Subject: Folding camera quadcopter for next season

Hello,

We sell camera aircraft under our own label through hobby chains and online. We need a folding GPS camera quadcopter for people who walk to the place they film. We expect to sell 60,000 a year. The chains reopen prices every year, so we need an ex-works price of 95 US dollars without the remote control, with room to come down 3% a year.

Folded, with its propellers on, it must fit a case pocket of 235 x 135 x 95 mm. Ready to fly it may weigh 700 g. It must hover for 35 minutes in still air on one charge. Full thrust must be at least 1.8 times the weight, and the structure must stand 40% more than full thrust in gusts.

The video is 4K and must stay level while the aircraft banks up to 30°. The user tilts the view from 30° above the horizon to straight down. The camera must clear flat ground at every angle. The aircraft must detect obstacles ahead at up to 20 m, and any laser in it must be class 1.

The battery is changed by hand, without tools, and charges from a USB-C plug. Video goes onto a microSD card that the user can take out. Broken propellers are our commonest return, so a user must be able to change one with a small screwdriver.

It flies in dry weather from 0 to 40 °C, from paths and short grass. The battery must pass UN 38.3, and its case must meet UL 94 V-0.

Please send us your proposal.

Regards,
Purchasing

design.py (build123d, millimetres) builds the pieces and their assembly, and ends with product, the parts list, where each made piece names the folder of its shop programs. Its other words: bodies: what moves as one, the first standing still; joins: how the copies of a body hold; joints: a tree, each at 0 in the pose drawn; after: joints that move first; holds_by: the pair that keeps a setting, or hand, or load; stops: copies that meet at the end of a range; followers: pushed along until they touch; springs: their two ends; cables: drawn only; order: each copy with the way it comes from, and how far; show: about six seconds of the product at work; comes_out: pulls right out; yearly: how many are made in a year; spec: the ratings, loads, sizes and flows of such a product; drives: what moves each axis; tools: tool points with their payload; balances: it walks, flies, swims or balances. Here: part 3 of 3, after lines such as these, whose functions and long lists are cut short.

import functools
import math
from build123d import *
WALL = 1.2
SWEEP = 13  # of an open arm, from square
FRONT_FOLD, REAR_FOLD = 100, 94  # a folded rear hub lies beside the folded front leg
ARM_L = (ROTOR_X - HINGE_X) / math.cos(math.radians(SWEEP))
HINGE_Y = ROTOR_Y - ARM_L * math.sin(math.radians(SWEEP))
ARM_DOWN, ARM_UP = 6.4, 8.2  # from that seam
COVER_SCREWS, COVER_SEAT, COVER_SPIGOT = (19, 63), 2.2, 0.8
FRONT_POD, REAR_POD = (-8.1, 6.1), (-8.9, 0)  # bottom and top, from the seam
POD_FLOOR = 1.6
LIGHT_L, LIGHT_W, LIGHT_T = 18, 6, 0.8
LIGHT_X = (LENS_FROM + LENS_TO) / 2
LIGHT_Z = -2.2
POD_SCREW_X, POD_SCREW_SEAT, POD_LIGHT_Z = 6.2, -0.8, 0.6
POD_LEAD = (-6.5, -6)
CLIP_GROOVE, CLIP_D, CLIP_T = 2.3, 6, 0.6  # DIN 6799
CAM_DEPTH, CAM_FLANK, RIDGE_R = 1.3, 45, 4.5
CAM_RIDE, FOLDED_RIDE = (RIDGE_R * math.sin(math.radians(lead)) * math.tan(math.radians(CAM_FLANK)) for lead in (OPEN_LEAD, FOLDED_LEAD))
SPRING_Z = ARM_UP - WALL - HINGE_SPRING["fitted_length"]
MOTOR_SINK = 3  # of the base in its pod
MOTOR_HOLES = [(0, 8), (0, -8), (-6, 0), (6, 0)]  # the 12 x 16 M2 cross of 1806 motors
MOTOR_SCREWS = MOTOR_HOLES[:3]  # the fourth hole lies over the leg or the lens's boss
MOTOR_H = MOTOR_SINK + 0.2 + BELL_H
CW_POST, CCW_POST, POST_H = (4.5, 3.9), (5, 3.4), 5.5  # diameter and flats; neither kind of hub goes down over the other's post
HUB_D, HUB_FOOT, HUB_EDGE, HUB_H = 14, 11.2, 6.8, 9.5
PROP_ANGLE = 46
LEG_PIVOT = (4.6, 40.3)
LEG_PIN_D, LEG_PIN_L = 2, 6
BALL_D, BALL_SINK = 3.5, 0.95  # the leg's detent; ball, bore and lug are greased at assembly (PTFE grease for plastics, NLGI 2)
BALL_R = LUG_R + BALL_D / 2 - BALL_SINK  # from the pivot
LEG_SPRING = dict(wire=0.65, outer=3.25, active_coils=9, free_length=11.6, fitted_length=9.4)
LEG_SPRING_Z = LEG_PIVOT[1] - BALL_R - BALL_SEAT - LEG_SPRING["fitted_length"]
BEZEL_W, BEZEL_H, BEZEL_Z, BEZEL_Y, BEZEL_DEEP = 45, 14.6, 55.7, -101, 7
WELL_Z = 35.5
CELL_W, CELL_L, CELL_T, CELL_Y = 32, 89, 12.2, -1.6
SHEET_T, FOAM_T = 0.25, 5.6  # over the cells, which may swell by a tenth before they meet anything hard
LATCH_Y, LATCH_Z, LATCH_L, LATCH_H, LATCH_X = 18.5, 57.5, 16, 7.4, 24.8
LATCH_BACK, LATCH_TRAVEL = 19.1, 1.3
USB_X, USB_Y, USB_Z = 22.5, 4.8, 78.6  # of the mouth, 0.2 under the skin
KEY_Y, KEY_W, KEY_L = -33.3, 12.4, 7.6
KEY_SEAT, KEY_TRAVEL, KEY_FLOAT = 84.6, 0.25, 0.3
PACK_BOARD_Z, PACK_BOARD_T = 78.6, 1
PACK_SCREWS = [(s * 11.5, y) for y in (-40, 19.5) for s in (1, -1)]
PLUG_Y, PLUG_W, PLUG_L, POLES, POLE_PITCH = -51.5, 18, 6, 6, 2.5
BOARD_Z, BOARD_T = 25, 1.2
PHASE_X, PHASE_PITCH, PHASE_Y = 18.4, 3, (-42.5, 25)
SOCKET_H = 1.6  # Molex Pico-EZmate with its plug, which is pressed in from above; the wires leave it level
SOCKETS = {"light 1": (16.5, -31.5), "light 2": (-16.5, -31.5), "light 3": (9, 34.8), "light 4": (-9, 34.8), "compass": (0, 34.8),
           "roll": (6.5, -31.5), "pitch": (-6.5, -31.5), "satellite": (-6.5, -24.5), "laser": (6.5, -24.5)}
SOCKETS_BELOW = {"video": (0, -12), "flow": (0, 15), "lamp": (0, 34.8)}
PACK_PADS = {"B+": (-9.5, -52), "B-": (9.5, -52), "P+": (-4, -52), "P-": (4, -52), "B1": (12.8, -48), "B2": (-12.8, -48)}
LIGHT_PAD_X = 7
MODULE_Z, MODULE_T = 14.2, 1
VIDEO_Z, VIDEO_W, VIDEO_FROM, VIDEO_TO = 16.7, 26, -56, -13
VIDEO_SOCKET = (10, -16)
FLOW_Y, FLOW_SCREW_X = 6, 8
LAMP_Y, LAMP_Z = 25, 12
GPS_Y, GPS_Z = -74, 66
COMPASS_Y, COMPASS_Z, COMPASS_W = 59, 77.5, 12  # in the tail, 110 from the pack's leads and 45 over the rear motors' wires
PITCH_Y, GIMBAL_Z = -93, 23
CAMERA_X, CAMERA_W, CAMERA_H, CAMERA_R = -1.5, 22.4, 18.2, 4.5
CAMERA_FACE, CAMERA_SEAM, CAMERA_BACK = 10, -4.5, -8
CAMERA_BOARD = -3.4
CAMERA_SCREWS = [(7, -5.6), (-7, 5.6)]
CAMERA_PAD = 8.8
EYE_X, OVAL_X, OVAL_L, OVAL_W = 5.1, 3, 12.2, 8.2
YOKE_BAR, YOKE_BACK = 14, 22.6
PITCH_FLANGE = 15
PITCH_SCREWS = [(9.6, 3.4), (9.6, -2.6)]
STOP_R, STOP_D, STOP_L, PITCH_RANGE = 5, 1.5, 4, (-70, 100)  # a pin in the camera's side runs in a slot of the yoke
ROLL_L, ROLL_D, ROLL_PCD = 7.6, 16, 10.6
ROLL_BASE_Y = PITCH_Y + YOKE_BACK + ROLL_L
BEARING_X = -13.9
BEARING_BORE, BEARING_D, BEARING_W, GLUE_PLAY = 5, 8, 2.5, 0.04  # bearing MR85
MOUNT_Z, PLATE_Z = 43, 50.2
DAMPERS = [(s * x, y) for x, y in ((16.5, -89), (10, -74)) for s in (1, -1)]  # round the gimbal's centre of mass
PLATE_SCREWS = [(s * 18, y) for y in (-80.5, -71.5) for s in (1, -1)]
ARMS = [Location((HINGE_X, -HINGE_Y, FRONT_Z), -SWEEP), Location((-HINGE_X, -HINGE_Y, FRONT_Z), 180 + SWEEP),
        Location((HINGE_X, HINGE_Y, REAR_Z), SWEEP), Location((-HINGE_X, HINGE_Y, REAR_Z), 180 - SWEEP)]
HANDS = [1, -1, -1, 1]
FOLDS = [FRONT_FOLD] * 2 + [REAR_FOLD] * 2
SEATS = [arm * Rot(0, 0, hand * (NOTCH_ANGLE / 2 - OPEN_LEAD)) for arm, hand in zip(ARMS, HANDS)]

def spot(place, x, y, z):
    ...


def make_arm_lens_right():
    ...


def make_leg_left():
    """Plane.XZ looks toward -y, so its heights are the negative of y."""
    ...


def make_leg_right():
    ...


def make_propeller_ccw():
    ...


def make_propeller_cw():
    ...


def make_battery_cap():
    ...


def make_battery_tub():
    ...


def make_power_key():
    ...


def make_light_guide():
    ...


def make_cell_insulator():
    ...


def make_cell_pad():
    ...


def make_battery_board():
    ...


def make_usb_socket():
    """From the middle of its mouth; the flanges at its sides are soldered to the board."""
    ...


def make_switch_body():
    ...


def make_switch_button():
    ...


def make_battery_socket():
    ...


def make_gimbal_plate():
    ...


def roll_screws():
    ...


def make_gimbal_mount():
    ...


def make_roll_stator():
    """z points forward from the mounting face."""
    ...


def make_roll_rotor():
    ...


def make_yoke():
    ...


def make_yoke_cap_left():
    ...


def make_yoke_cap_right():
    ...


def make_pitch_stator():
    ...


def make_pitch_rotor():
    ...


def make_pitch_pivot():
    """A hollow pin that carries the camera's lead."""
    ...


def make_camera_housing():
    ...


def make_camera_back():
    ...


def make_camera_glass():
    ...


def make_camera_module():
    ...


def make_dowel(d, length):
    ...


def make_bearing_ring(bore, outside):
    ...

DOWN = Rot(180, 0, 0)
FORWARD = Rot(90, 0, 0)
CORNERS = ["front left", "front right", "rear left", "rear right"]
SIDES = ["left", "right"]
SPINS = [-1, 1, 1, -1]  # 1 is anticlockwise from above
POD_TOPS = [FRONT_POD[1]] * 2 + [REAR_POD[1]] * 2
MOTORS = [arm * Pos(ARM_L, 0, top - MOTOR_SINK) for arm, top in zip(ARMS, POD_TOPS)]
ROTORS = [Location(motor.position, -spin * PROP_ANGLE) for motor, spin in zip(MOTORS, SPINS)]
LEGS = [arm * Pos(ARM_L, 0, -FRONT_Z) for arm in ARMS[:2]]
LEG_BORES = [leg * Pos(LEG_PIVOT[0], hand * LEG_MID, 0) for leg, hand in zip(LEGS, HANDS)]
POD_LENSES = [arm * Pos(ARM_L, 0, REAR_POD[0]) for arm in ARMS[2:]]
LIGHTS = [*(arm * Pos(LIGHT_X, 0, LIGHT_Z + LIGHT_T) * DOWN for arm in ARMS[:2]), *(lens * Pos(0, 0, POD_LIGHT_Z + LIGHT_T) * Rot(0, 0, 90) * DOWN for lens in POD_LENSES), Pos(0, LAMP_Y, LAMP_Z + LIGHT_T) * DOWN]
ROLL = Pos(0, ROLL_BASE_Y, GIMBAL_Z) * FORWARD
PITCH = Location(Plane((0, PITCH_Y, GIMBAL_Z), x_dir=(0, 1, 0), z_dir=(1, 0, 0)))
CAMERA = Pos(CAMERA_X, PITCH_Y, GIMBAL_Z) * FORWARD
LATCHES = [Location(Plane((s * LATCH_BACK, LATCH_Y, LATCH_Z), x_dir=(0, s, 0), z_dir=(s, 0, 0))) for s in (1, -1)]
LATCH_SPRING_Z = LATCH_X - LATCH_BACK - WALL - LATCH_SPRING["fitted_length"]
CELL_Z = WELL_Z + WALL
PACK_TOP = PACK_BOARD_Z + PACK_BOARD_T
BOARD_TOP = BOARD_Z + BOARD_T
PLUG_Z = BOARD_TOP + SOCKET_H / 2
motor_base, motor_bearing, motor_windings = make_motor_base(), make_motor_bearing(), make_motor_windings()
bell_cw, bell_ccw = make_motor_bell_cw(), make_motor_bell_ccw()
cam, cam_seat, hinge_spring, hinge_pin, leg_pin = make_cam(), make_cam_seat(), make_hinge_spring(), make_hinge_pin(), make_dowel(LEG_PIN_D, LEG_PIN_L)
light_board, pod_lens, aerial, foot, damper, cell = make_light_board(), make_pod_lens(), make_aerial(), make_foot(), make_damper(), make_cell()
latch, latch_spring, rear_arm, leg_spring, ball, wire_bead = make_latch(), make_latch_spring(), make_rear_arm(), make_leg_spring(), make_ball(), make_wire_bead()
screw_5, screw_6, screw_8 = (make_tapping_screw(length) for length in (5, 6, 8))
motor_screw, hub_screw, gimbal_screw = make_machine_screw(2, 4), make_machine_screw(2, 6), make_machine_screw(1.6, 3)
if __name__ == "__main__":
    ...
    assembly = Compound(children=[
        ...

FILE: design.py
        ARMS[1] * make_arm_lens_right(),  # Arm lens right-1
        *[place * pod_lens for place in POD_LENSES],  # Pod lens
        *[place * Pos(POD_SCREW_X, 0, POD_SCREW_SEAT) * DOWN * screw_5 for place in POD_LENSES],  # Lens screw
        *[place * light_board for place in LIGHTS],  # Light board
        *[arm * Pos(LIGHT_X, 0, ARM_UP - WALL) * aerial for arm in ARMS[:2]],  # Aerial
        LEGS[0] * make_leg_left(),  # Leg left-1
        LEGS[1] * make_leg_right(),  # Leg right-1
        *[bore * Pos(0, LEG_PIN_L / 2, LEG_PIVOT[1]) * FORWARD * leg_pin for bore in LEG_BORES],  # Leg pin
        *[bore * Pos(0, 0, LEG_SPRING_Z) * leg_spring for bore in LEG_BORES],  # Leg spring
        *[bore * Pos(0, 0, LEG_PIVOT[1] - BALL_R) * ball for bore in LEG_BORES],  # Leg ball
        *[motor * motor_base for motor in MOTORS],  # Motor base
        *[motor * motor_windings for motor in MOTORS],  # Motor windings
        *[motor * Pos(0, 0, z) * motor_bearing for motor in MOTORS for z in (0, MOTOR_H - 5.7)],  # Motor bearing
        *[ROTORS[k] * bell_cw for k in (0, 3)],  # Motor bell CW
        *[ROTORS[k] * bell_ccw for k in (1, 2)],  # Motor bell CCW
        *[motor * Pos(x, y, -POD_FLOOR) * DOWN * motor_screw for motor in MOTORS for x, y in MOTOR_SCREWS],  # Motor screw
        *[ROTORS[k] * Pos(0, 0, MOTOR_H) * make_propeller_cw() for k in (0, 3)],  # Propeller CW
        *[ROTORS[k] * Pos(0, 0, MOTOR_H) * make_propeller_ccw() for k in (1, 2)],  # Propeller CCW
        *[rotor * Pos(0, 0, MOTOR_H + HUB_H - 1.7) * hub_screw for rotor in ROTORS],  # Hub screw
        Pos(0, 0, PLATE_Z) * make_gimbal_plate(),  # Gimbal plate-1
        *[Pos(x, y, PLATE_Z + WALL) * screw_6 for x, y in PLATE_SCREWS],  # Plate screw
        *[Pos(x, y, MOUNT_Z) * damper for x, y in DAMPERS],  # Damper
        Location() * make_gimbal_mount(),  # Gimbal mount-1
        ROLL * make_roll_stator(),  # Roll stator-1
        ROLL * make_roll_rotor(),  # Roll rotor-1
        *[ROLL * Pos(x, y, -WALL) * DOWN * gimbal_screw for x, y in roll_screws()],  # Stator screw
        PITCH * make_yoke(),  # Yoke-1
        *[ROLL * Pos(x, y, ROLL_L + WALL) * gimbal_screw for x, y in roll_screws()],  # Yoke screw
        PITCH * make_yoke_cap_left(),  # Yoke cap left-1
        PITCH * make_yoke_cap_right(),  # Yoke cap right-1
        PITCH * make_pitch_stator(),  # Pitch stator-1
        PITCH * make_pitch_rotor(),  # Pitch rotor-1
        *[PITCH * Pos(x, y, PITCH_FLANGE + 0.8) * screw_5 for x, y in PITCH_SCREWS],  # Pitch screw
        PITCH * Pos(0, 0, BEARING_X - BEARING_W) * make_bearing_ring(BEARING_D - 1.2, BEARING_D),  # Bearing outer ring-1
        PITCH * Pos(0, 0, BEARING_X - BEARING_W) * make_bearing_ring(BEARING_BORE, BEARING_BORE + 1.2),  # Bearing inner ring-1
        PITCH * Pos(0, 0, BEARING_X - BEARING_W) * DOWN * make_pitch_pivot(),  # Pitch pivot-1
        CAMERA * make_camera_housing(),  # Camera housing-1
        CAMERA * Pos(CAMERA_PAD, 0, STOP_R) * Rot(0, 90, 0) * make_dowel(STOP_D, STOP_L),  # Stop pin-1
        CAMERA * make_camera_back(),  # Camera back-1
        CAMERA * Pos(OVAL_X, 0, CAMERA_FACE) * make_camera_glass(),  # Camera glass-1
        CAMERA * make_camera_module(),  # Camera module-1
        *[CAMERA * Pos(x, y, CAMERA_SEAM - 1) * DOWN * screw_8 for x, y in CAMERA_SCREWS],  # Camera screw
        Location() * make_battery_tub(),  # Battery tub-1
        Location() * make_battery_cap(),  # Battery cap-1
        *[Pos(0, CELL_Y, CELL_Z + k * CELL_T) * cell for k in range(3)],  # Cell
        Pos(0, CELL_Y, CELL_Z + 3 * CELL_T) * make_cell_insulator(),  # Cell insulator-1
        Pos(0, -12, CELL_Z + 3 * CELL_T + SHEET_T) * make_cell_pad(),  # Cell pad-1
        Pos(0, PLUG_Y, CELL_Z) * make_battery_socket(),  # Battery socket-1
        Pos(0, 0, PACK_BOARD_Z) * make_battery_board(),  # Battery board-1
        *[Pos(x, y, PACK_BOARD_Z) * DOWN * screw_5 for x, y in PACK_SCREWS],  # Pack screw
        Pos(USB_X, USB_Y, USB_Z) * make_usb_socket(),  # USB socket-1
        Pos(0, KEY_Y, PACK_TOP) * make_switch_body(),  # Switch body-1
        Pos(0, KEY_Y, PACK_TOP) * make_switch_button(),  # Switch button-1
        Location() * make_power_key(),  # Power key-1
        Location() * make_light_guide(),  # Light guide-1
        *[place * latch for place in LATCHES],  # Latch
        *[place * Pos(0, 0, LATCH_SPRING_Z) * latch_spring for place in LATCHES],  # Latch spring
    ])


# ---------------------------------------------------------------- the product

GREY, DARK, BLACK, MILKY = "#5c5d60 plastic", "#434447 plastic", "#1b1b1d plastic", "#f1f1f1 plastic"
UP, BELOW, AHEAD, BEHIND, LEFT, RIGHT = [0, 0, 1], [0, 0, -1], [0, -1, 0], [0, 1, 0], [1, 0, 0], [-1, 0, 0]
ARM_COPIES = ["Front arm left-1", "Front arm right-1", "Rear arm-1", "Rear arm-2"]
COVER_COPIES = ["Front cover left-1", "Front cover right-1", "Rear cover left-1", "Rear cover right-1"]
PROPELLER_COPIES = ["Propeller CW-1", "Propeller CCW-1", "Propeller CCW-2", "Propeller CW-2"]
BELL_COPIES = ["Motor bell CW-1", "Motor bell CCW-1", "Motor bell CCW-2", "Motor bell CW-2"]
MOTOR = f"brushless outrunner motor 1806, 1300 KV, 11.1 V, 6 A peak; half of them with a {CW_POST[0]} x {CW_POST[1]} post, half with {CCW_POST[0]} x {CCW_POST[1]}"
ROLL_MOTOR = "brushless gimbal motor 1303 with Hall sensor and hollow shaft, 5 V 0.4 A"
PITCH_MOTOR = "brushless gimbal motor 1103 with Hall sensor, 5 V 0.4 A"
PITCH_BEARING = "ball bearing MR85 ZZ, 5 x 8 x 2.5"
SWITCH = "tactile switch 6 x 6 x 3.1, surface mount, 1.6 N"
ROTOR_LOAD = 4.5
NYLON, LOCKED = "PA6-GF30", "with locking patch"
PARKED = PROP_ANGLE + SWEEP  # turns a propeller in line with its arm


def copies(name, first, last=None):
    """Copies 1 to first, or first to last."""
    return [f"{name}-{k}" for k in (range(first, last + 1) if last else range(1, first + 1))]


def share(name, arm, each):
    return copies(name, arm * each + 1, arm * each + each)


def made(name, material, finish, **more):
    return {name: {"folder": name.lower().replace(" ", "_"), "material": material, "finish": finish, **more}}


def bought(name, what, material, finish, grams, threads=()):
    taps = [{"male": False, "d": d, "pitch": pitch, "from": a, "to": b} for d, pitch, a, b in threads]
    return {name: {"bought": what, "material": material, "finish": finish, "grams": grams, **({"threads": taps} if taps else {})}}


def way(place, x, y, z):
    return [round(b - a, 4) for a, b in zip((place * Pos(0, 0, 0)).position, (place * Pos(x, y, z)).position)]


def put(what, come_from=None, travel=30, **more):
    return {"put": [what] if isinstance(what, str) else what, **({"from": come_from, "travel": travel} if come_from else {}), **more}


def lead(d, finish, points, first=None, last=None):
    """A cable through (body, point) pairs; it leaves and arrives along first and last."""
    spots = [Vector(p) for _, p in points]
    legs = [(b - a).normalized() for a, b in zip(spots, spots[1:])]
    ways = [Vector(first) if first else legs[0], *(a + b for a, b in zip(legs, legs[1:])), Vector(last) if last else legs[-1]]
    return {"d": d, "finish": finish, "through": [[body, [round(v, 2) for v in p], [round(v, 3) for v in w.normalized()]] for (body, _), p, w in zip(points, spots, ways)]}


def on(body, *points):
    return [(body, p) for p in points]


def arm_leads(k):
    """Three phases and the light's twin lead; the front arms carry an aerial lead too. All pass the spring on the side that slackens as the arm folds."""
    arm, hand, side, front = ARMS[k], HANDS[k], (1, -1)[k % 2], k < 2
    inside = lambda *points: on(f"{CORNERS[k]} arm", *(spot(arm, x, hand * y, z) for x, y, z in points))
    body = lambda *points: on("frame", *((side * x, y, z) for x, y, z in points))
    in_pod = lambda *points: [(ARM_L + x, hand * y, POD_TOPS[k] + z) for x, y, z in points]
    round_spring = lambda z: [(COVER_SCREWS[0], 3, z), (7, 3, z), (0, 4.8, z), (-4.2, 2.8, z)]
    seam, leads = arm.position.Z, []
    for n, colour in enumerate(["black rubber"] * 3):
        z, y = 1.6 + 1.2 * n, PHASE_Y[not front] + (n - 1) * PHASE_PITCH * (1 if front else -1)
        start = [*in_pod((-5.8, 5.8 - 1.3 * n, -1.5), (-9.4, 2.8 - 1.2 * n, -1.5), (-14, 1.3 * (1 - n), -1.5 + 0.4 * (not front))), (COVER_SCREWS[1], 3, z - 0.9 * (not front))]
        x = 19.8 - 1.3 * n
        down = [(22.5, -HINGE_Y - 0.4, seam + z), (x, -70.5, seam + z + 0.4), (x, -63.6, 49), (x, -63.3, 38), (x, -57, 30.8)] if front else [(22.5, HINGE_Y + 0.4, seam + z), (17, 73, seam + z), (x - 8, 66, 22 + n), (x - 3, 55, 18 + n), (x - 2, 46, 26.5), (x - 0.5, 38, 30.4)]
        leads.append(lead(1.1, colour, inside(*start, *round_spring(z)) + body(*down, (PHASE_X - 0.3 * n, y + (-3.6 if front else 3.6), 30.2 + 0.4 * n), (PHASE_X, y, BOARD_TOP)), last=BELOW))
    x, y = SOCKETS[f"light {k + 1}"]
    if front:
        start = [(LIGHT_X - LIGHT_PAD_X, 0, LIGHT_Z + LIGHT_T), (LIGHT_X - LIGHT_PAD_X - 4, 0.5, 3)]
        down = [(22.5, -HINGE_Y - 1, seam + 5.1), (15.8, -70, seam + 5), (15.8, -63.6, 49), (15.8, -63.3, 38), (15, -56, 31.8)]
        aerial = inside((LIGHT_X - 14, 1.5, ARM_UP - WALL - 0.5), *round_spring(5.9))
        leads.append(lead(0.8, "grey rubber", aerial + body((22.5, -HINGE_Y - 1, seam + 6), (17, -71, seam + 6.4), (17.5, -65.3, 49), (17, -65, 34), (13, -59, 22.5), (10, -47, 20.5), (10, -43, VIDEO_Z + MODULE_T)), last=BELOW))
    else:
        start = [*in_pod((-1.5, -LIGHT_PAD_X, REAR_POD[0] + POD_LIGHT_Z + LIGHT_T + 0.2), (-5, -6.8, -6.2), (*POD_LEAD, -3.8), (-8.4, -3.8, -1.9), (-11, -1.7, -2.3), (-15, -2, -2.3)), (COVER_SCREWS[1], -3.4, 0.8)]
        down = [(22.5, HINGE_Y - 0.5, seam + 5.3), (16.5, 72.5, seam + 5.4), (8, 63, 31), (12.5, 52, 30)]
    plug = [(14.8, y - 10, 29.5), (abs(x), y - 2, PLUG_Z)] if front else [(11.6, y + 7, 28.2), (abs(x), y + 2, PLUG_Z)]
    leads.append(lead(0.8, "black rubber", inside(*start, *round_spring(5.05)) + body(*down, *plug), last=BEHIND if front else AHEAD))
    return leads


def to_socket(name, high):
    x, y = SOCKETS[name]
    return [(x, y - 9, high), (x, y - 2, PLUG_Z)]


def body_leads():
    """Leads to the flight board's underside and from the upper shell lie in loops, so that they are plugged while board and shell are held above the hull."""
    under = lambda name, side: (SOCKETS_BELOW[name][0], SOCKETS_BELOW[name][1] + 2 * side, BOARD_Z - SOCKET_H / 2)
    bar_y, z = PITCH_Y + YOKE_BAR + 3.5, GIMBAL_Z
    shaft = lambda x: on("yoke", (x, PITCH_Y + YOKE_BACK - 1.6, z)) + on("frame", (x, ROLL_BASE_Y + 1.6, z))
    return [
        lead(1.2, "black rubber", on("yoke", (PITCH_FLANGE - 0.3, PITCH_Y + 11, z + 0.4), (13.8, bar_y - 2, z), (10.5, bar_y, z), (4.5, bar_y, z)) + shaft(0.8)
             + on("frame", (-3, -58.3, 26), (-10.8, -56, 30.4), (-10.8, -47, 30.4), *to_socket("pitch", 28.6)), last=BEHIND),
        lead(1.2, "grey rubber", on("camera", (CAMERA_X - 2.5, PITCH_Y - CAMERA_BOARD, z), (CAMERA_X - 7.5, PITCH_Y, z), (BEARING_X - 0.5, PITCH_Y - 0.6, z))
             + on("yoke", (-17.3, PITCH_Y + 1.2, z), (-17.55, PITCH_Y + 4.6, z), (-16.6, bar_y - 4, z), (-13.5, bar_y, z), (-4.5, bar_y, z)) + shaft(-0.8)
             + on("frame", (-0.5, -58, 21.3), (0, -54.5, VIDEO_Z + MODULE_T + SOCKET_H)), last=BEHIND),
        lead(1.2, "black rubber", on("frame", (ROLL_D / 2, ROLL_BASE_Y - 1.5, z + 1), (11.6, ROLL_BASE_Y - 1, z + 3), (11.8, -57, 30.4), (10.8, -47, 30.4), *to_socket("roll", 28.6)), first=LEFT, last=BEHIND),
        lead(1.0, "black rubber", on("frame", (-2, GPS_Y + 9.5, GPS_Z - MODULE_T - 2.8), (2, -68, 57), (0, -80, 56), (-9, -79, 56), (-11, -68, 56.5), (-14.5, -62, 53), (-15, -61.3, 44), (-14.6, -61.5, 36), (-13, -55, 32.4), (-11, -42, 32.4),
                                     *to_socket("satellite", 30.4)), first=BELOW, last=BEHIND),
        lead(1.0, "black rubber", on("frame", (6, BEZEL_Y + 13.5, BEZEL_Z + 1), (9, -72, 57), (14.5, -62.6, 54), (15, -61.3, 44), (14.6, -61.5, 36), (13, -55, 32.4), (11, -42, 32.4), *to_socket("laser", 30.4)), first=BEHIND, last=BEHIND),
        lead(1.0, "black rubber", on("frame", (0, COMPASS_Y - 5, COMPASS_Z - MODULE_T - SOCKET_H / 2), (0, 50, 70), (-9, 56, 60), (-10, 66, 50), (4, 70, 46), (9, 60, 42), (1, 53, 33), (0, 44, 28), (0, SOCKETS["compass"][1] + 2, PLUG_Z)),
             first=AHEAD, last=AHEAD),
        lead(1.0, "black rubber", on("frame", (VIDEO_SOCKET[0], VIDEO_SOCKET[1] + 2, VIDEO_Z + MODULE_T + SOCKET_H / 2), (13, -7, 18), (16, 6, 17), (12, 14, 20.5), (6, 6, 21.5), (0.5, -4, 22.5), under("video", 1)), first=BEHIND, last=AHEAD),
        lead(1.0, "black rubber", on("frame", (0, FLOW_Y + 4, MODULE_Z + MODULE_T + 2.8), (-5, 12, 20.5), (-14, 9, 19), (-16, -3, 18), (-8, -5, 20), (-1.5, 5, 22.5), under("flow", -1)), first=UP, last=BEHIND),
        lead(0.8, "white rubber", on("frame", (-LIGHT_PAD_X, LAMP_Y, LAMP_Z + LIGHT_T), (-5, LAMP_Y + 4, 17), (-2, 40, 15), (-2.5, 51, 16), (2, 52, 21), (0.5, 43, 23.5), under("lamp", 1)), first=UP, last=AHEAD)]


def pack_leads():
    """They are soldered while the cap lies open ahead of the tub, and fold into the bay in front of the cells."""
    tabs = CELL_Y - CELL_L / 2
    level = lambda k: CELL_Z + (k + 0.5) * CELL_T
    board = lambda name: (*PACK_PADS[name], PACK_BOARD_Z)
    return [
        lead(2.3, "red rubber", on("battery", (9, tabs, level(2)), (7, -49, 61.5), (-2, -49, 59), (-9, -50.3, 66), board("B+")), AHEAD, UP),
        lead(2.3, "black rubber", on("battery", (-12.5, tabs, level(0)), (-12, -51, 46.5), (-2, -51.3, 50), (8.5, -51.8, 60), board("B-")), AHEAD, UP),
        *(lead(0.7, colour, on("battery", (s * 13.5, tabs, level(1)), (s * 14.8, -49, 47), (s * 15, -54.5, 50), (s * 14.6, -51, 62), board(name)), AHEAD, UP) for s, name, colour in ((1, "B1", "yellow rubber"), (-1, "B2", "white rubber"))),
        *(lead(0.3, "nickel", on("battery", (x, tabs, level(k)), (x, tabs - 1.6, level(k) + CELL_T / 2), (x, tabs, level(k + 1))), AHEAD, BEHIND) for k, x in ((0, 12), (1, -12))),
        *(lead(2.3, colour, on("battery", board(name), (s * 6.5, -54.2, 68), (s * 12, -55.2, 58.5), (s * 7, -54.8, 51.5), (PACK_PADS[name][0], PLUG_Y - 1.5, CELL_Z + 8)), BELOW, BELOW)
          for s, name, colour in ((-1, "P+", "red rubber"), (1, "P-", "black rubber")))]


def arm_steps(k):
    n, arm, front = k + 1, ARMS[k], k < 2
    motor = [f"Motor base-{n}", f"Motor windings-{n}", BELL_COPIES[k], *share("Motor bearing", k, 2)]
    steps = [put(ARM_COPIES[k]), put(motor, UP), put(share("Motor screw", k, 3), BELOW)]
    if front:
        steps += [put(f"Arm lens {SIDES[k]}-1", BELOW), put(f"Light board-{n}", UP), {"group": f"cover {n}", "steps": [put(COVER_COPIES[k]), put(f"Aerial-{n}", BELOW)]}, put(f"@cover {n}", UP),
                  {"group": f"leg {n}", "steps": [put(f"Leg {SIDES[k]}-1"), put(f"Leg spring-{n}", UP), put(f"Leg ball-{n}", UP)]}, put(f"@leg {n}", BELOW), put(f"Leg pin-{n}", way(arm, 0, HANDS[k], 0))]
    else:
        steps += [{"group": f"light {n}", "steps": [put(f"Pod lens-{n - 2}"), put(f"Light board-{n}", UP)]}, put(f"@light {n}", BELOW), put(f"Lens screw-{n - 2}", BELOW), put(COVER_COPIES[k], UP)]
    hinge = [put(f"Hinge pin-{n}", UP), *(put(f"{name}-{n}", BELOW) for name in ("Hinge spring", "Cam", "Cam seat")), put(f"Hinge clip-{n}", way(SEATS[k], -1, 0, 0), 15)]
    return {"group": f"arm {n}", "steps": [*steps, put(share("Cover screw", k, 2), BELOW), *hinge]}


product = {
    "name": "Folding GPS camera quadcopter",
    "yearly": 60000,
    "balances": True,
    "pieces": {
        **made("Upper shell", "PC-ABS", GREY), **made("Lower shell", "PC-ABS", GREY), **made("Nose bezel", "PC-ABS", GREY), **made("Nose window", "PC", BLACK),
        **made("Foot", "silicone", "black rubber"), **made("Lamp lens", "PC", MILKY),
        **made("Front arm left", NYLON, DARK), **made("Front arm right", NYLON, DARK), **made("Rear arm", NYLON, DARK),
        **made("Front cover left", NYLON, GREY), **made("Front cover right", NYLON, GREY), **made("Rear cover left", NYLON, GREY), **made("Rear cover right", NYLON, GREY),
        **made("Arm lens left", "PC", MILKY), **made("Arm lens right", "PC", MILKY), **made("Pod lens", "PC", MILKY),
        **made("Leg left", NYLON, DARK), **made("Leg right", NYLON, DARK), **made("Leg spring", "stainless steel 304", "stainless steel"),
        **made("Cam", "acetal (POM)", BLACK), **made("Cam seat", "PA6", BLACK), **made("Hinge spring", "stainless steel 304", "stainless steel"),
        **made("Hinge pin", "cold-heading steel C10C", "zinc steel"),
        **made("Propeller CW", NYLON, GREY), **made("Propeller CCW", NYLON, GREY),
        **made("Gimbal plate", "PC-ABS", BLACK), **made("Gimbal mount", "PC-ABS", BLACK), **made("Damper", "silicone", "black rubber"),
        **made("Yoke", "PC-ABS", DARK), **made("Yoke cap left", "PC-ABS", DARK), **made("Yoke cap right", "PC-ABS", DARK), **made("Pitch pivot", "brass C260", "brass"),
        **made("Camera housing", "PC-ABS", "#2a2a2c plastic"), **made("Camera back", "PC-ABS", "#2a2a2c plastic"), **made("Camera glass", "PC", "clear"),
        **made("Battery cap", "PC-ABS V0", GREY), **made("Battery tub", "PC-ABS V0", GREY), **made("Power key", "PC-ABS V0", GREY), **made("Light guide", "PC V0", MILKY),
        **made("Latch", "PA66 V0", GREY), **made("Latch spring", "stainless steel 304", "stainless steel"), **made("Cell pad", "foam", "black foam"),
        **made("Cell insulator", "PET", MILKY),
        **made("Heat spreader", "aluminium 6063-T6", "black anodised"), **made("Thermal pad", "silicone", "#7fa6c9 rubber"),
        **made("Flight board", "FR4", "black"), **made("Battery board", "FR4", "green"), **made("Light board", "FR4", "white"),
        **bought("Motor base", MOTOR, "aluminium 7075", "black anodised", 2.5, [(2, 0.4, [x, y, 0], [x, y, MOTOR_SINK]) for x, y in MOTOR_HOLES]),
        **bought("Motor windings", MOTOR, "copper on silicon steel", "copper", 10.5), **bought("Motor bearing", MOTOR, "bearing steel", "steel", 0.2),
        **bought("Motor bell CW", MOTOR, "aluminium and steel", "#a9abae paint", 9, [(2, 0.4, [0, 0, MOTOR_H + POST_H], [0, 0, MOTOR_H + 0.5])]),
        **bought("Motor bell CCW", MOTOR, "aluminium and steel", "#a9abae paint", 9, [(2, 0.4, [0, 0, MOTOR_H + POST_H], [0, 0, MOTOR_H + 0.5])]),
        **bought("Roll stator", ROLL_MOTOR, "copper on silicon steel", "black anodised", 3.6, [(1.6, 0.35, [x, y, 0], [x, y, 2.2]) for x, y in roll_screws()]),
        **bought("Roll rotor", ROLL_MOTOR, "aluminium and steel", "black anodised", 3, [(1.6, 0.35, [x, y, ROLL_L], [x, y, ROLL_L - 2.2]) for x, y in roll_screws()]),
        **bought("Pitch stator", PITCH_MOTOR, "copper on silicon steel", "copper", 2.2), **bought("Pitch rotor", PITCH_MOTOR, "aluminium and steel", "steel", 1.6),
        **bought("Camera module", "4K camera module with 100 degree f/2.15 lens and inertial sensor, 3.3 V 0.6 W", "FR4, glass and plastic", "#23233a plastic", 3),
        **bought("Laser module", "laser range sensor 20 m, class 1, 5 V 0.5 W", "FR4, glass and plastic", "#303034 plastic", 5),
        **bought("Satellite module", "GPS, GLONASS and BDS receiver with patch aerial, 5 V 0.3 W", "FR4 and ceramic", "#d9b48a plastic", 10),
        **bought("Compass module", "three-axis compass module, I2C, 3.3 V 0.01 W", "FR4", "#1e5c38 plastic", 0.5),
        **bought("Video module", "4K video encoder and 2.4/5 GHz radio module with microSD holder, 5 V 3 W", "FR4 and tinplate", "tin", 12),
        **bought("Flow module", "optical flow camera module, 5 V 0.2 W", "FR4 and plastic", "#1e5c38 plastic", 1.5),
        **bought("Aerial", "2.4/5 GHz flexible strip aerial with coaxial lead", "polyimide and copper", BLACK, 0.3),
        **bought("Cell", "lithium polymer pouch cell 123289, 3.7 V, 4200 mAh, 10 C", "lithium polymer", "aluminium", 81.6),
        **bought("Battery plug", "blade connector, 6 poles at 2.5, 30 A, board plug", "PA66 and brass", BLACK, 2.5),
        **bought("Battery socket", "blade connector, 6 poles at 2.5, 30 A, wire socket", "PA66 and bronze", BLACK, 2.5),
        **bought("USB socket", "USB Type-C receptacle, 6 pins, mid-mount, 5 V 3 A", "stainless steel", "stainless steel", 0.6),
        **bought("Switch body", SWITCH, "pa6", BLACK, 0.25), **bought("Switch button", SWITCH, "pom", GREY, 0.025),
        **bought("Bearing outer ring", PITCH_BEARING, "bearing steel", "steel", 0.25), **bought("Bearing inner ring", PITCH_BEARING, "bearing steel", "steel", 0.15),
        "Hinge clip": {"bought": f"DIN6799 {CLIP_GROOVE}"}, "Stop pin": {"bought": f"ISO2338 {STOP_D}x{STOP_L}"},
        **bought("Leg pin", f"grooved pin ISO 8742 {LEG_PIN_D} x {LEG_PIN_L}, centre grooved", "stainless steel", "stainless steel", 0.15),
        "Leg ball": {"bought": f"BALL {BALL_D}"}, **bought("Wire bead", "neutral-cure RTV silicone adhesive", "silicone", "white rubber", 0.06),
        **{f"{name} screw": {"bought": f"ISO7045 {size} {LOCKED}"} for name, size in (("Motor", "M2x4"), ("Hub", "M2x6"), ("Stator", "M1.6x3"), ("Yoke", "M1.6x3"))},
        **{f"{name} screw": {"bought": f"TAPPING 1.7x{length}"} for name, length in (
            ("Shell", 8), ("Cover", 6), ("Board", 6), ("Plate", 6), ("Camera", 8), ("Lens", 5), ("Laser", 5), ("Satellite", 5), ("Video", 5), ("Flow", 5), ("Pack", 5), ("Pitch", 5))},
    },

    "bodies": {
        "frame": ["Lower shell-1", "Upper shell-1"],
        **{f"{corner} arm": [ARM_COPIES[k], COVER_COPIES[k], *(f"{name}-{k + 1}" for name in ("Motor base", "Motor windings", "Light board", "Hinge spring")),
                             *share("Motor bearing", k, 2), *share("Motor screw", k, 3), *share("Cover screw", k, 2),
                             *([f"Arm lens {SIDES[k]}-1", f"Aerial-{k + 1}", f"Leg pin-{k + 1}"] if k < 2 else [f"Pod lens-{k - 1}", f"Lens screw-{k - 1}"])] for k, corner in enumerate(CORNERS)},
        **{f"{corner} cam": [f"Cam-{k + 1}"] for k, corner in enumerate(CORNERS)},
        **{f"{corner} rotor": [BELL_COPIES[k], PROPELLER_COPIES[k], f"Hub screw-{k + 1}"] for k, corner in enumerate(CORNERS)},
        **{f"{side} leg": [f"Leg {side}-1", f"Leg spring-{k + 1}"] for k, side in enumerate(SIDES)},
        **{f"{side} ball": [f"Leg ball-{k + 1}"] for k, side in enumerate(SIDES)},
        "yoke": ["Yoke-1", "Roll rotor-1", *copies("Yoke screw", 2), "Yoke cap left-1", "Yoke cap right-1", "Pitch stator-1", *copies("Pitch screw", 2), "Bearing outer ring-1"],
        "camera": ["Camera housing-1", "Camera back-1", "Camera glass-1", "Camera module-1", *copies("Camera screw", 2), "Pitch rotor-1", "Pitch pivot-1", "Bearing inner ring-1", "Stop pin-1"],
        "battery": ["Battery tub-1", "Battery cap-1", *copies("Cell", 3), "Cell insulator-1", "Cell pad-1", "Battery socket-1", "Battery board-1", *copies("Pack screw", 4), "USB socket-1", "Switch body-1",
                    "Light guide-1", *copies("Latch spring", 2)],
        **{f"{side} latch": [f"Latch-{k + 1}"] for k, side in enumerate(SIDES)},
        "power key": ["Power key-1", "Switch button-1"],  # the key only rests on the button, whose dome lifts both
    },
    "joins": [
        ["Nose window-1", "Nose bezel-1", "glue"], ["Lamp lens-1", "Lower shell-1", "glue"], ["Light board-5", "Lower shell-1", "glue"], ["Battery plug-1", "Flight board-1", "solder"],
        ["Thermal pad-1", "Heat spreader-1", "glue"],  # by its own tack; the video module squeezes it a fifth
        ["Compass module-1", "Upper shell-1", "glue"], ["Stop pin-1", "Camera housing-1", "glue"],
        *([f"Hinge clip-{n}", f"Hinge pin-{n}", "snap"] for n in range(1, 5)),
        *([bead, "Flight board-1", "glue"] for bead in copies("Wire bead", 4)),
        *([foot, "Lower shell-1", "snap"] for foot in copies("Foot", 2)),
        *([damper, plate, "snap"] for damper in copies("Damper", 4) for plate in ("Gimbal plate-1", "Gimbal mount-1")),
        *(join for k in (0, 1) for join in ([f"Arm lens {SIDES[k]}-1", ARM_COPIES[k], "glue"], [f"Light board-{k + 1}", ARM_COPIES[k], "glue"], [f"Aerial-{k + 1}", COVER_COPIES[k], "glue"],
                                            [f"Leg pin-{k + 1}", ARM_COPIES[k], "press"], [f"Light board-{k + 3}", f"Pod lens-{k + 1}", "glue"])),
        ["Yoke cap left-1", "Yoke-1", "glue"], ["Yoke cap right-1", "Yoke-1", "glue"],  # double-sided tape, which peels for a repair
        ["Bearing outer ring-1", "Yoke-1", "glue"], ["Bearing inner ring-1", "Pitch pivot-1", "glue"],
        ["Pitch rotor-1", "Camera housing-1", "glue"], ["Pitch pivot-1", "Camera housing-1", "glue"], ["Camera glass-1", "Camera housing-1", "glue"],
        ["Battery cap-1", "Battery tub-1", "weld"],  # ultrasonic; the rim is drawn with its 0.3 energy director melted down
        ["Battery socket-1", "Battery tub-1", "glue"], ["Light guide-1", "Battery cap-1", "glue"],
        ["Cell-1", "Battery tub-1", "glue"], ["Cell-2", "Cell-1", "glue"], ["Cell-3", "Cell-2", "glue"], ["Cell insulator-1", "Cell-3", "glue"], ["Cell pad-1", "Cell insulator-1", "glue"],
        ["USB socket-1", "Battery board-1", "solder"], ["Switch body-1", "Battery board-1", "solder"],
    ],
    "joints": [
        # A propeller is turned in line by hand before its arm folds; it latches nothing. Legs fold first, then the front arms, then the rear ones
        *({"name": f"{corner} fold", "type": "hinge", "on": "frame", "moves": f"{corner} arm", "at": spot(ARMS[k], 0, 0, 0), "axis": [0, 0, HANDS[k]], "range": [0, FOLDS[k]],
           "after": {f"{corner} rotor": PARKED}, "holds_by": [f"Cam-{k + 1}", f"Cam seat-{k + 1}"]} for k, corner in enumerate(CORNERS)),
        *({"name": f"{corner} cam", "type": "slide", "on": f"{corner} arm", "moves": f"{corner} cam", "at": spot(ARMS[k], 0, 0, 0), "axis": UP, "range": [round(FOLDED_RIDE - CAM_RIDE - 0.05, 2), round(CAM_DEPTH - CAM_RIDE + 0.05, 2)]} for k, corner in enumerate(CORNERS)),
        *({"name": f"{corner} rotor", "type": "hinge", "on": f"{corner} arm", "moves": f"{corner} rotor", "at": spot(MOTORS[k], 0, 0, 0), "axis": [0, 0, SPINS[k]]} for k, corner in enumerate(CORNERS)),
        *({"name": f"{side} leg", "type": "hinge", "on": f"{CORNERS[k]} arm", "moves": f"{side} leg", "at": spot(LEG_BORES[k], 0, 0, LEG_PIVOT[1]), "axis": way(LEGS[k], 0, 1, 0),
           "range": [0, 90], "holds_by": [f"Leg ball-{k + 1}", ARM_COPIES[k]]} for k, side in enumerate(SIDES)),
        *({"name": f"{side} ball", "type": "slide", "on": f"{side} leg", "moves": f"{side} ball", "at": spot(LEG_BORES[k], 0, 0, LEG_PIVOT[1] - BALL_R), "axis": BELOW, "range": [0, BALL_SINK + 0.1]} for k, side in enumerate(SIDES)),
        {"name": "gimbal roll", "type": "hinge", "on": "frame", "moves": "yoke", "at": spot(ROLL, 0, 0, ROLL_L), "axis": AHEAD, "range": [-35, 35]},
        {"name": "gimbal pitch", "type": "hinge", "on": "yoke", "moves": "camera", "at": spot(CAMERA, 0, 0, 0), "axis": LEFT, "range": list(PITCH_RANGE)},
        {"name": "battery", "type": "slide", "on": "frame", "moves": "battery", "at": [0, 0, WELL_Z], "axis": UP, "range": [0, 50], "comes_out": True, "holds_by": ["Latch-1", "Upper shell-1"],
         "after": {f"{side} latch": LATCH_TRAVEL for side in SIDES}},
        *({"name": f"{side} latch", "type": "slide", "on": "battery", "moves": f"{side} latch", "at": spot(LATCHES[k], 0, 0, 3), "axis": way(LATCHES[k], 0, 0, -1), "range": [0, LATCH_TRAVEL]} for k, side in enumerate(SIDES)),
        {"name": "power key", "type": "slide", "on": "battery", "moves": "power key", "at": [0, KEY_Y, KEY_SEAT], "axis": BELOW, "range": [0, KEY_TRAVEL]},
    ],
    "stops": [
        *({"joint": f"{corner} fold", "at": end, "between": [ARM_COPIES[k], "Lower shell-1" if k < 2 else "Upper shell-1"]} for k, corner in enumerate(CORNERS) for end in (0, FOLDS[k])),
        *({"joint": "gimbal pitch", "at": end, "between": ["Stop pin-1", "Yoke-1"]} for end in PITCH_RANGE),
        *({"joint": f"{side} leg", "at": end, "between": [f"Leg {side}-1", ARM_COPIES[k]]} for k, side in enumerate(SIDES) for end in (0, 90)),
        *({"joint": f"{side} latch", "at": end, "between": [f"Latch-{k + 1}", other]} for k, side in enumerate(SIDES) for end, other in ((0, "Battery cap-1"), (LATCH_TRAVEL, "Battery tub-1"))),
        {"joint": "battery", "at": 0, "between": ["Battery tub-1", "Upper shell-1"]},
    ],
    "followers": [
        *({"joint": f"{corner} cam", "between": [f"Cam-{k + 1}", f"Cam seat-{k + 1}"], "toward": -1} for k, corner in enumerate(CORNERS)),
        *({"joint": f"{side} ball", "between": [f"Leg ball-{k + 1}", ARM_COPIES[k]], "toward": -1} for k, side in enumerate(SIDES)),
    ],
    "springs": [
        *({"copy": f"Hinge spring-{k + 1}", "from": [f"{corner} arm", spot(ARMS[k], 0, 0, ARM_UP - WALL)], "to": [f"{corner} cam", spot(ARMS[k], 0, 0, SPRING_Z)]} for k, corner in enumerate(CORNERS)),
        *({"copy": f"Leg spring-{k + 1}", "from": [f"{side} leg", spot(LEG_BORES[k], 0, 0, LEG_SPRING_Z)], "to": [f"{side} ball", spot(LEG_BORES[k], 0, 0, LEG_SPRING_Z + LEG_SPRING["fitted_length"])]} for k, side in enumerate(SIDES)),
        *({"copy": f"Latch spring-{k + 1}", "from": ["battery", spot(LATCHES[k], 0, 0, LATCH_SPRING_Z)], "to": [f"{side} latch", spot(LATCHES[k], 0, 0, LATCH_X - LATCH_BACK - WALL)]} for k, side in enumerate(SIDES)),
    ],
    "drives": [
        # A rotor motor hovers at 0.017 N m and loses 3.4 W, which its propeller's wash holds to a 17 K rise; 6 A is for seconds only
        *({"joint": f"{corner} rotor", "by": [f"Motor windings-{k + 1}", BELL_COPIES[k]], "rated": 0.025, "peak": 0.04, "speed": 57000} for k, corner in enumerate(CORNERS)),
        {"joint": "gimbal roll", "by": ["Roll stator-1", "Roll rotor-1"], "rated": 0.004, "peak": 0.008, "speed": 100},
        {"joint": "gimbal pitch", "by": ["Pitch stator-1", "Pitch rotor-1"], "rated": 0.003, "peak": 0.006, "speed": 100},
    ],
    "tools": [{"on": "Camera housing-1", "at": spot(CAMERA, EYE_X, 0, CAMERA_FACE), "payload_kg": 0}],
    # Rails. 11.1 V: three cells, through 18 AWG leads, a 30 A fuse, the cut-off transistors and the blade connector; 5.8 A in hover, 18 A at full throttle.
    #        The power key wakes the cell monitor from the lowest cell, and the pack's controller then turns the transistors on or off.
    #        5 V 3 A: step-down converter on the flight board.  3.3 V 0.3 A: regulator on the flight board.
    #        Charging: USB-C 5 V 3 A; a three-cell charger (IP2326) in the pack gives 12.6 V 0.82 A, through the fuse and both cut-off transistors.
    # Rotor motors, 6 A peak each: one sensorless controller each (EFM8BB10, six 30 V transistors), three 24 AWG FEP wires through the arm, gripped by a silicone bead at the board.
    # Roll and pitch motors, 0.4 A: one DRV8847 each on 5 V; one six-core lead each carries phases and Hall sensor; the pitch lead passes the hollow roll shaft.
    # Camera: FEP-sheathed micro-coaxial lead through the hollow pivot and roll shaft to the video module.  Aerials: coaxial leads through the front arms to the video module.
    # Satellite receiver, laser, flow camera, video module: 5 V and a serial port each.  Compass: 3.3 V and I2C.  Four arm lights and the lamp: 5 V, switched by transistors.  All on keyed Pico-EZmate plugs.
    # There are no brakes, fans or stop button: the processor disarms the drivers, and the power key cuts the pack.
    "cables": [*(cable for k in range(4) for cable in arm_leads(k)), *body_leads(), *pack_leads()],
    "order": [
        put("Battery cap-1"), put(["Power key-1", "Light guide-1"], BELOW, 40),
        {"group": "pack board", "steps": [put("Battery board-1"), put("USB socket-1", UP), put(["Switch body-1", "Switch button-1"], UP)]}, put("@pack board", path=[[-1.3, 0, 0], [0, 0, -40]]), put(copies("Pack screw", 4), BELOW, 40),
        *(put(f"{name}-{k + 1}", path=[[-8 * s, 0, 0], [0, 0, -30]]) for name in ("Latch", "Latch spring") for k, s in enumerate((1, -1))),
        {"group": "tub", "steps": [put("Battery tub-1"), put("Battery socket-1", UP, 50), *(put(cell, UP, 50) for cell in copies("Cell", 3)), put("Cell insulator-1", UP), put("Cell pad-1", UP)]}, put("@tub", BELOW, 45),
        {"group": "aircraft", "steps": [
            put("Lower shell-1"), put(copies("Foot", 2), BELOW),
            {"group": "mount", "steps": [put("Gimbal mount-1"), put(copies("Damper", 4), UP), put("Gimbal plate-1", UP)]}, put("@mount", UP, 50), put(copies("Plate screw", 4), UP),
            # The gimbal is wired and tested on the bench; the pitch lead is threaded by its bare end and soldered to its motor
            {"group": "gimbal", "steps": [
                put("Yoke-1"), put(["Bearing outer ring-1", "Bearing inner ring-1"], RIGHT), put(["Roll stator-1", "Roll rotor-1"], BEHIND), put(copies("Yoke screw", 2), AHEAD, 40),
                {"group": "camera", "steps": [put("Camera housing-1"), put("Camera glass-1", AHEAD), put("Camera module-1", BEHIND), put("Camera back-1", BEHIND), put(copies("Camera screw", 2), BEHIND)]},
                put("@camera", AHEAD), put("Stop pin-1", LEFT, 20), put(["Pitch stator-1", "Pitch rotor-1"], LEFT, 20), put(copies("Pitch screw", 2), LEFT, 20), put("Pitch pivot-1", RIGHT, 20),
                put("Yoke cap left-1", LEFT, 15), put("Yoke cap right-1", RIGHT, 15)]},
            put("@gimbal", AHEAD, 45), put(copies("Stator screw", 2), BEHIND),
            put(["Heat spreader-1", "Lamp lens-1"], UP, 60), put(["Thermal pad-1", "Light board-5"], UP, 60), put(["Video module-1", "Flow module-1"], UP, 60), put(copies("Video screw", 4) + copies("Flow screw", 2), UP, 60),
            {"group": "nose", "steps": [put("Nose bezel-1"), put("Nose window-1", AHEAD), put("Laser module-1", BEHIND), put(copies("Laser screw", 2), BEHIND)]}, put("@nose", UP),
            *(step for k in range(4) for step in (arm_steps(k), put(f"@arm {k + 1}", UP, 70))),
            # Camera and aerials are plugged into the open video module. The motors' wires are soldered while the flight board is held above the rim, with both its sides free
            {"group": "flight board", "steps": [put("Flight board-1"), put("Battery plug-1", UP), put(copies("Wire bead", 4), in_place="poured")]}, put("@flight board", UP, 50), put(copies("Board screw", 4), UP, 50),
            {"group": "top", "steps": [put("Upper shell-1"), put(["Satellite module-1", "Compass module-1"], BELOW, 70), put(copies("Satellite screw", 4), BELOW, 50)]}, put("@top", UP, 70), put(copies("Shell screw", 8), BELOW, 45),
            put(PROPELLER_COPIES, UP), put(copies("Hub screw", 4), UP)]},
        put("@aircraft", BELOW, 60, aside={"Latch-1": [-LATCH_TRAVEL, 0, 0], "Latch-2": [LATCH_TRAVEL, 0, 0]}),  # it is the pack that is pushed down into the aircraft, and its hooks give way to the ledges
    ],
    "show": [
        {"light": True, "seconds": 0.3},
        {"move": {**{f"{corner} rotor": 1080 for corner in CORNERS}, "gimbal pitch": 80}, "seconds": 1.3, "steady": True},
        {"move": {**{f"{corner} rotor": 2160 for corner in CORNERS}, "gimbal pitch": -15, "gimbal roll": 30}, "seconds": 1.3, "steady": True},
        {"move": {**{f"{corner} rotor": 2880 for corner in CORNERS}, "gimbal pitch": 0, "gimbal roll": -30}, "seconds": 0.9, "steady": True},
        {"move": {**{f"{corner} rotor": 3240 + PARKED - 9 * (k > 1) for k, corner in enumerate(CORNERS)}, "gimbal roll": 0, "left leg": 90, "right leg": 90}, "seconds": 0.9},
        {"move": {"front left fold": FRONT_FOLD, "front right fold": FRONT_FOLD}, "seconds": 0.9},
        {"move": {"rear left fold": REAR_FOLD, "rear right fold": REAR_FOLD}, "seconds": 0.9},
    ],
    "spec": {"grams": 665, "volts": 11.1, "watts": 64, "run_hours": 0.58,
             "loads": [{"on": BELL_COPIES[k], "newtons": ROTOR_LOAD, "way": UP} for k in range(4)]},
}
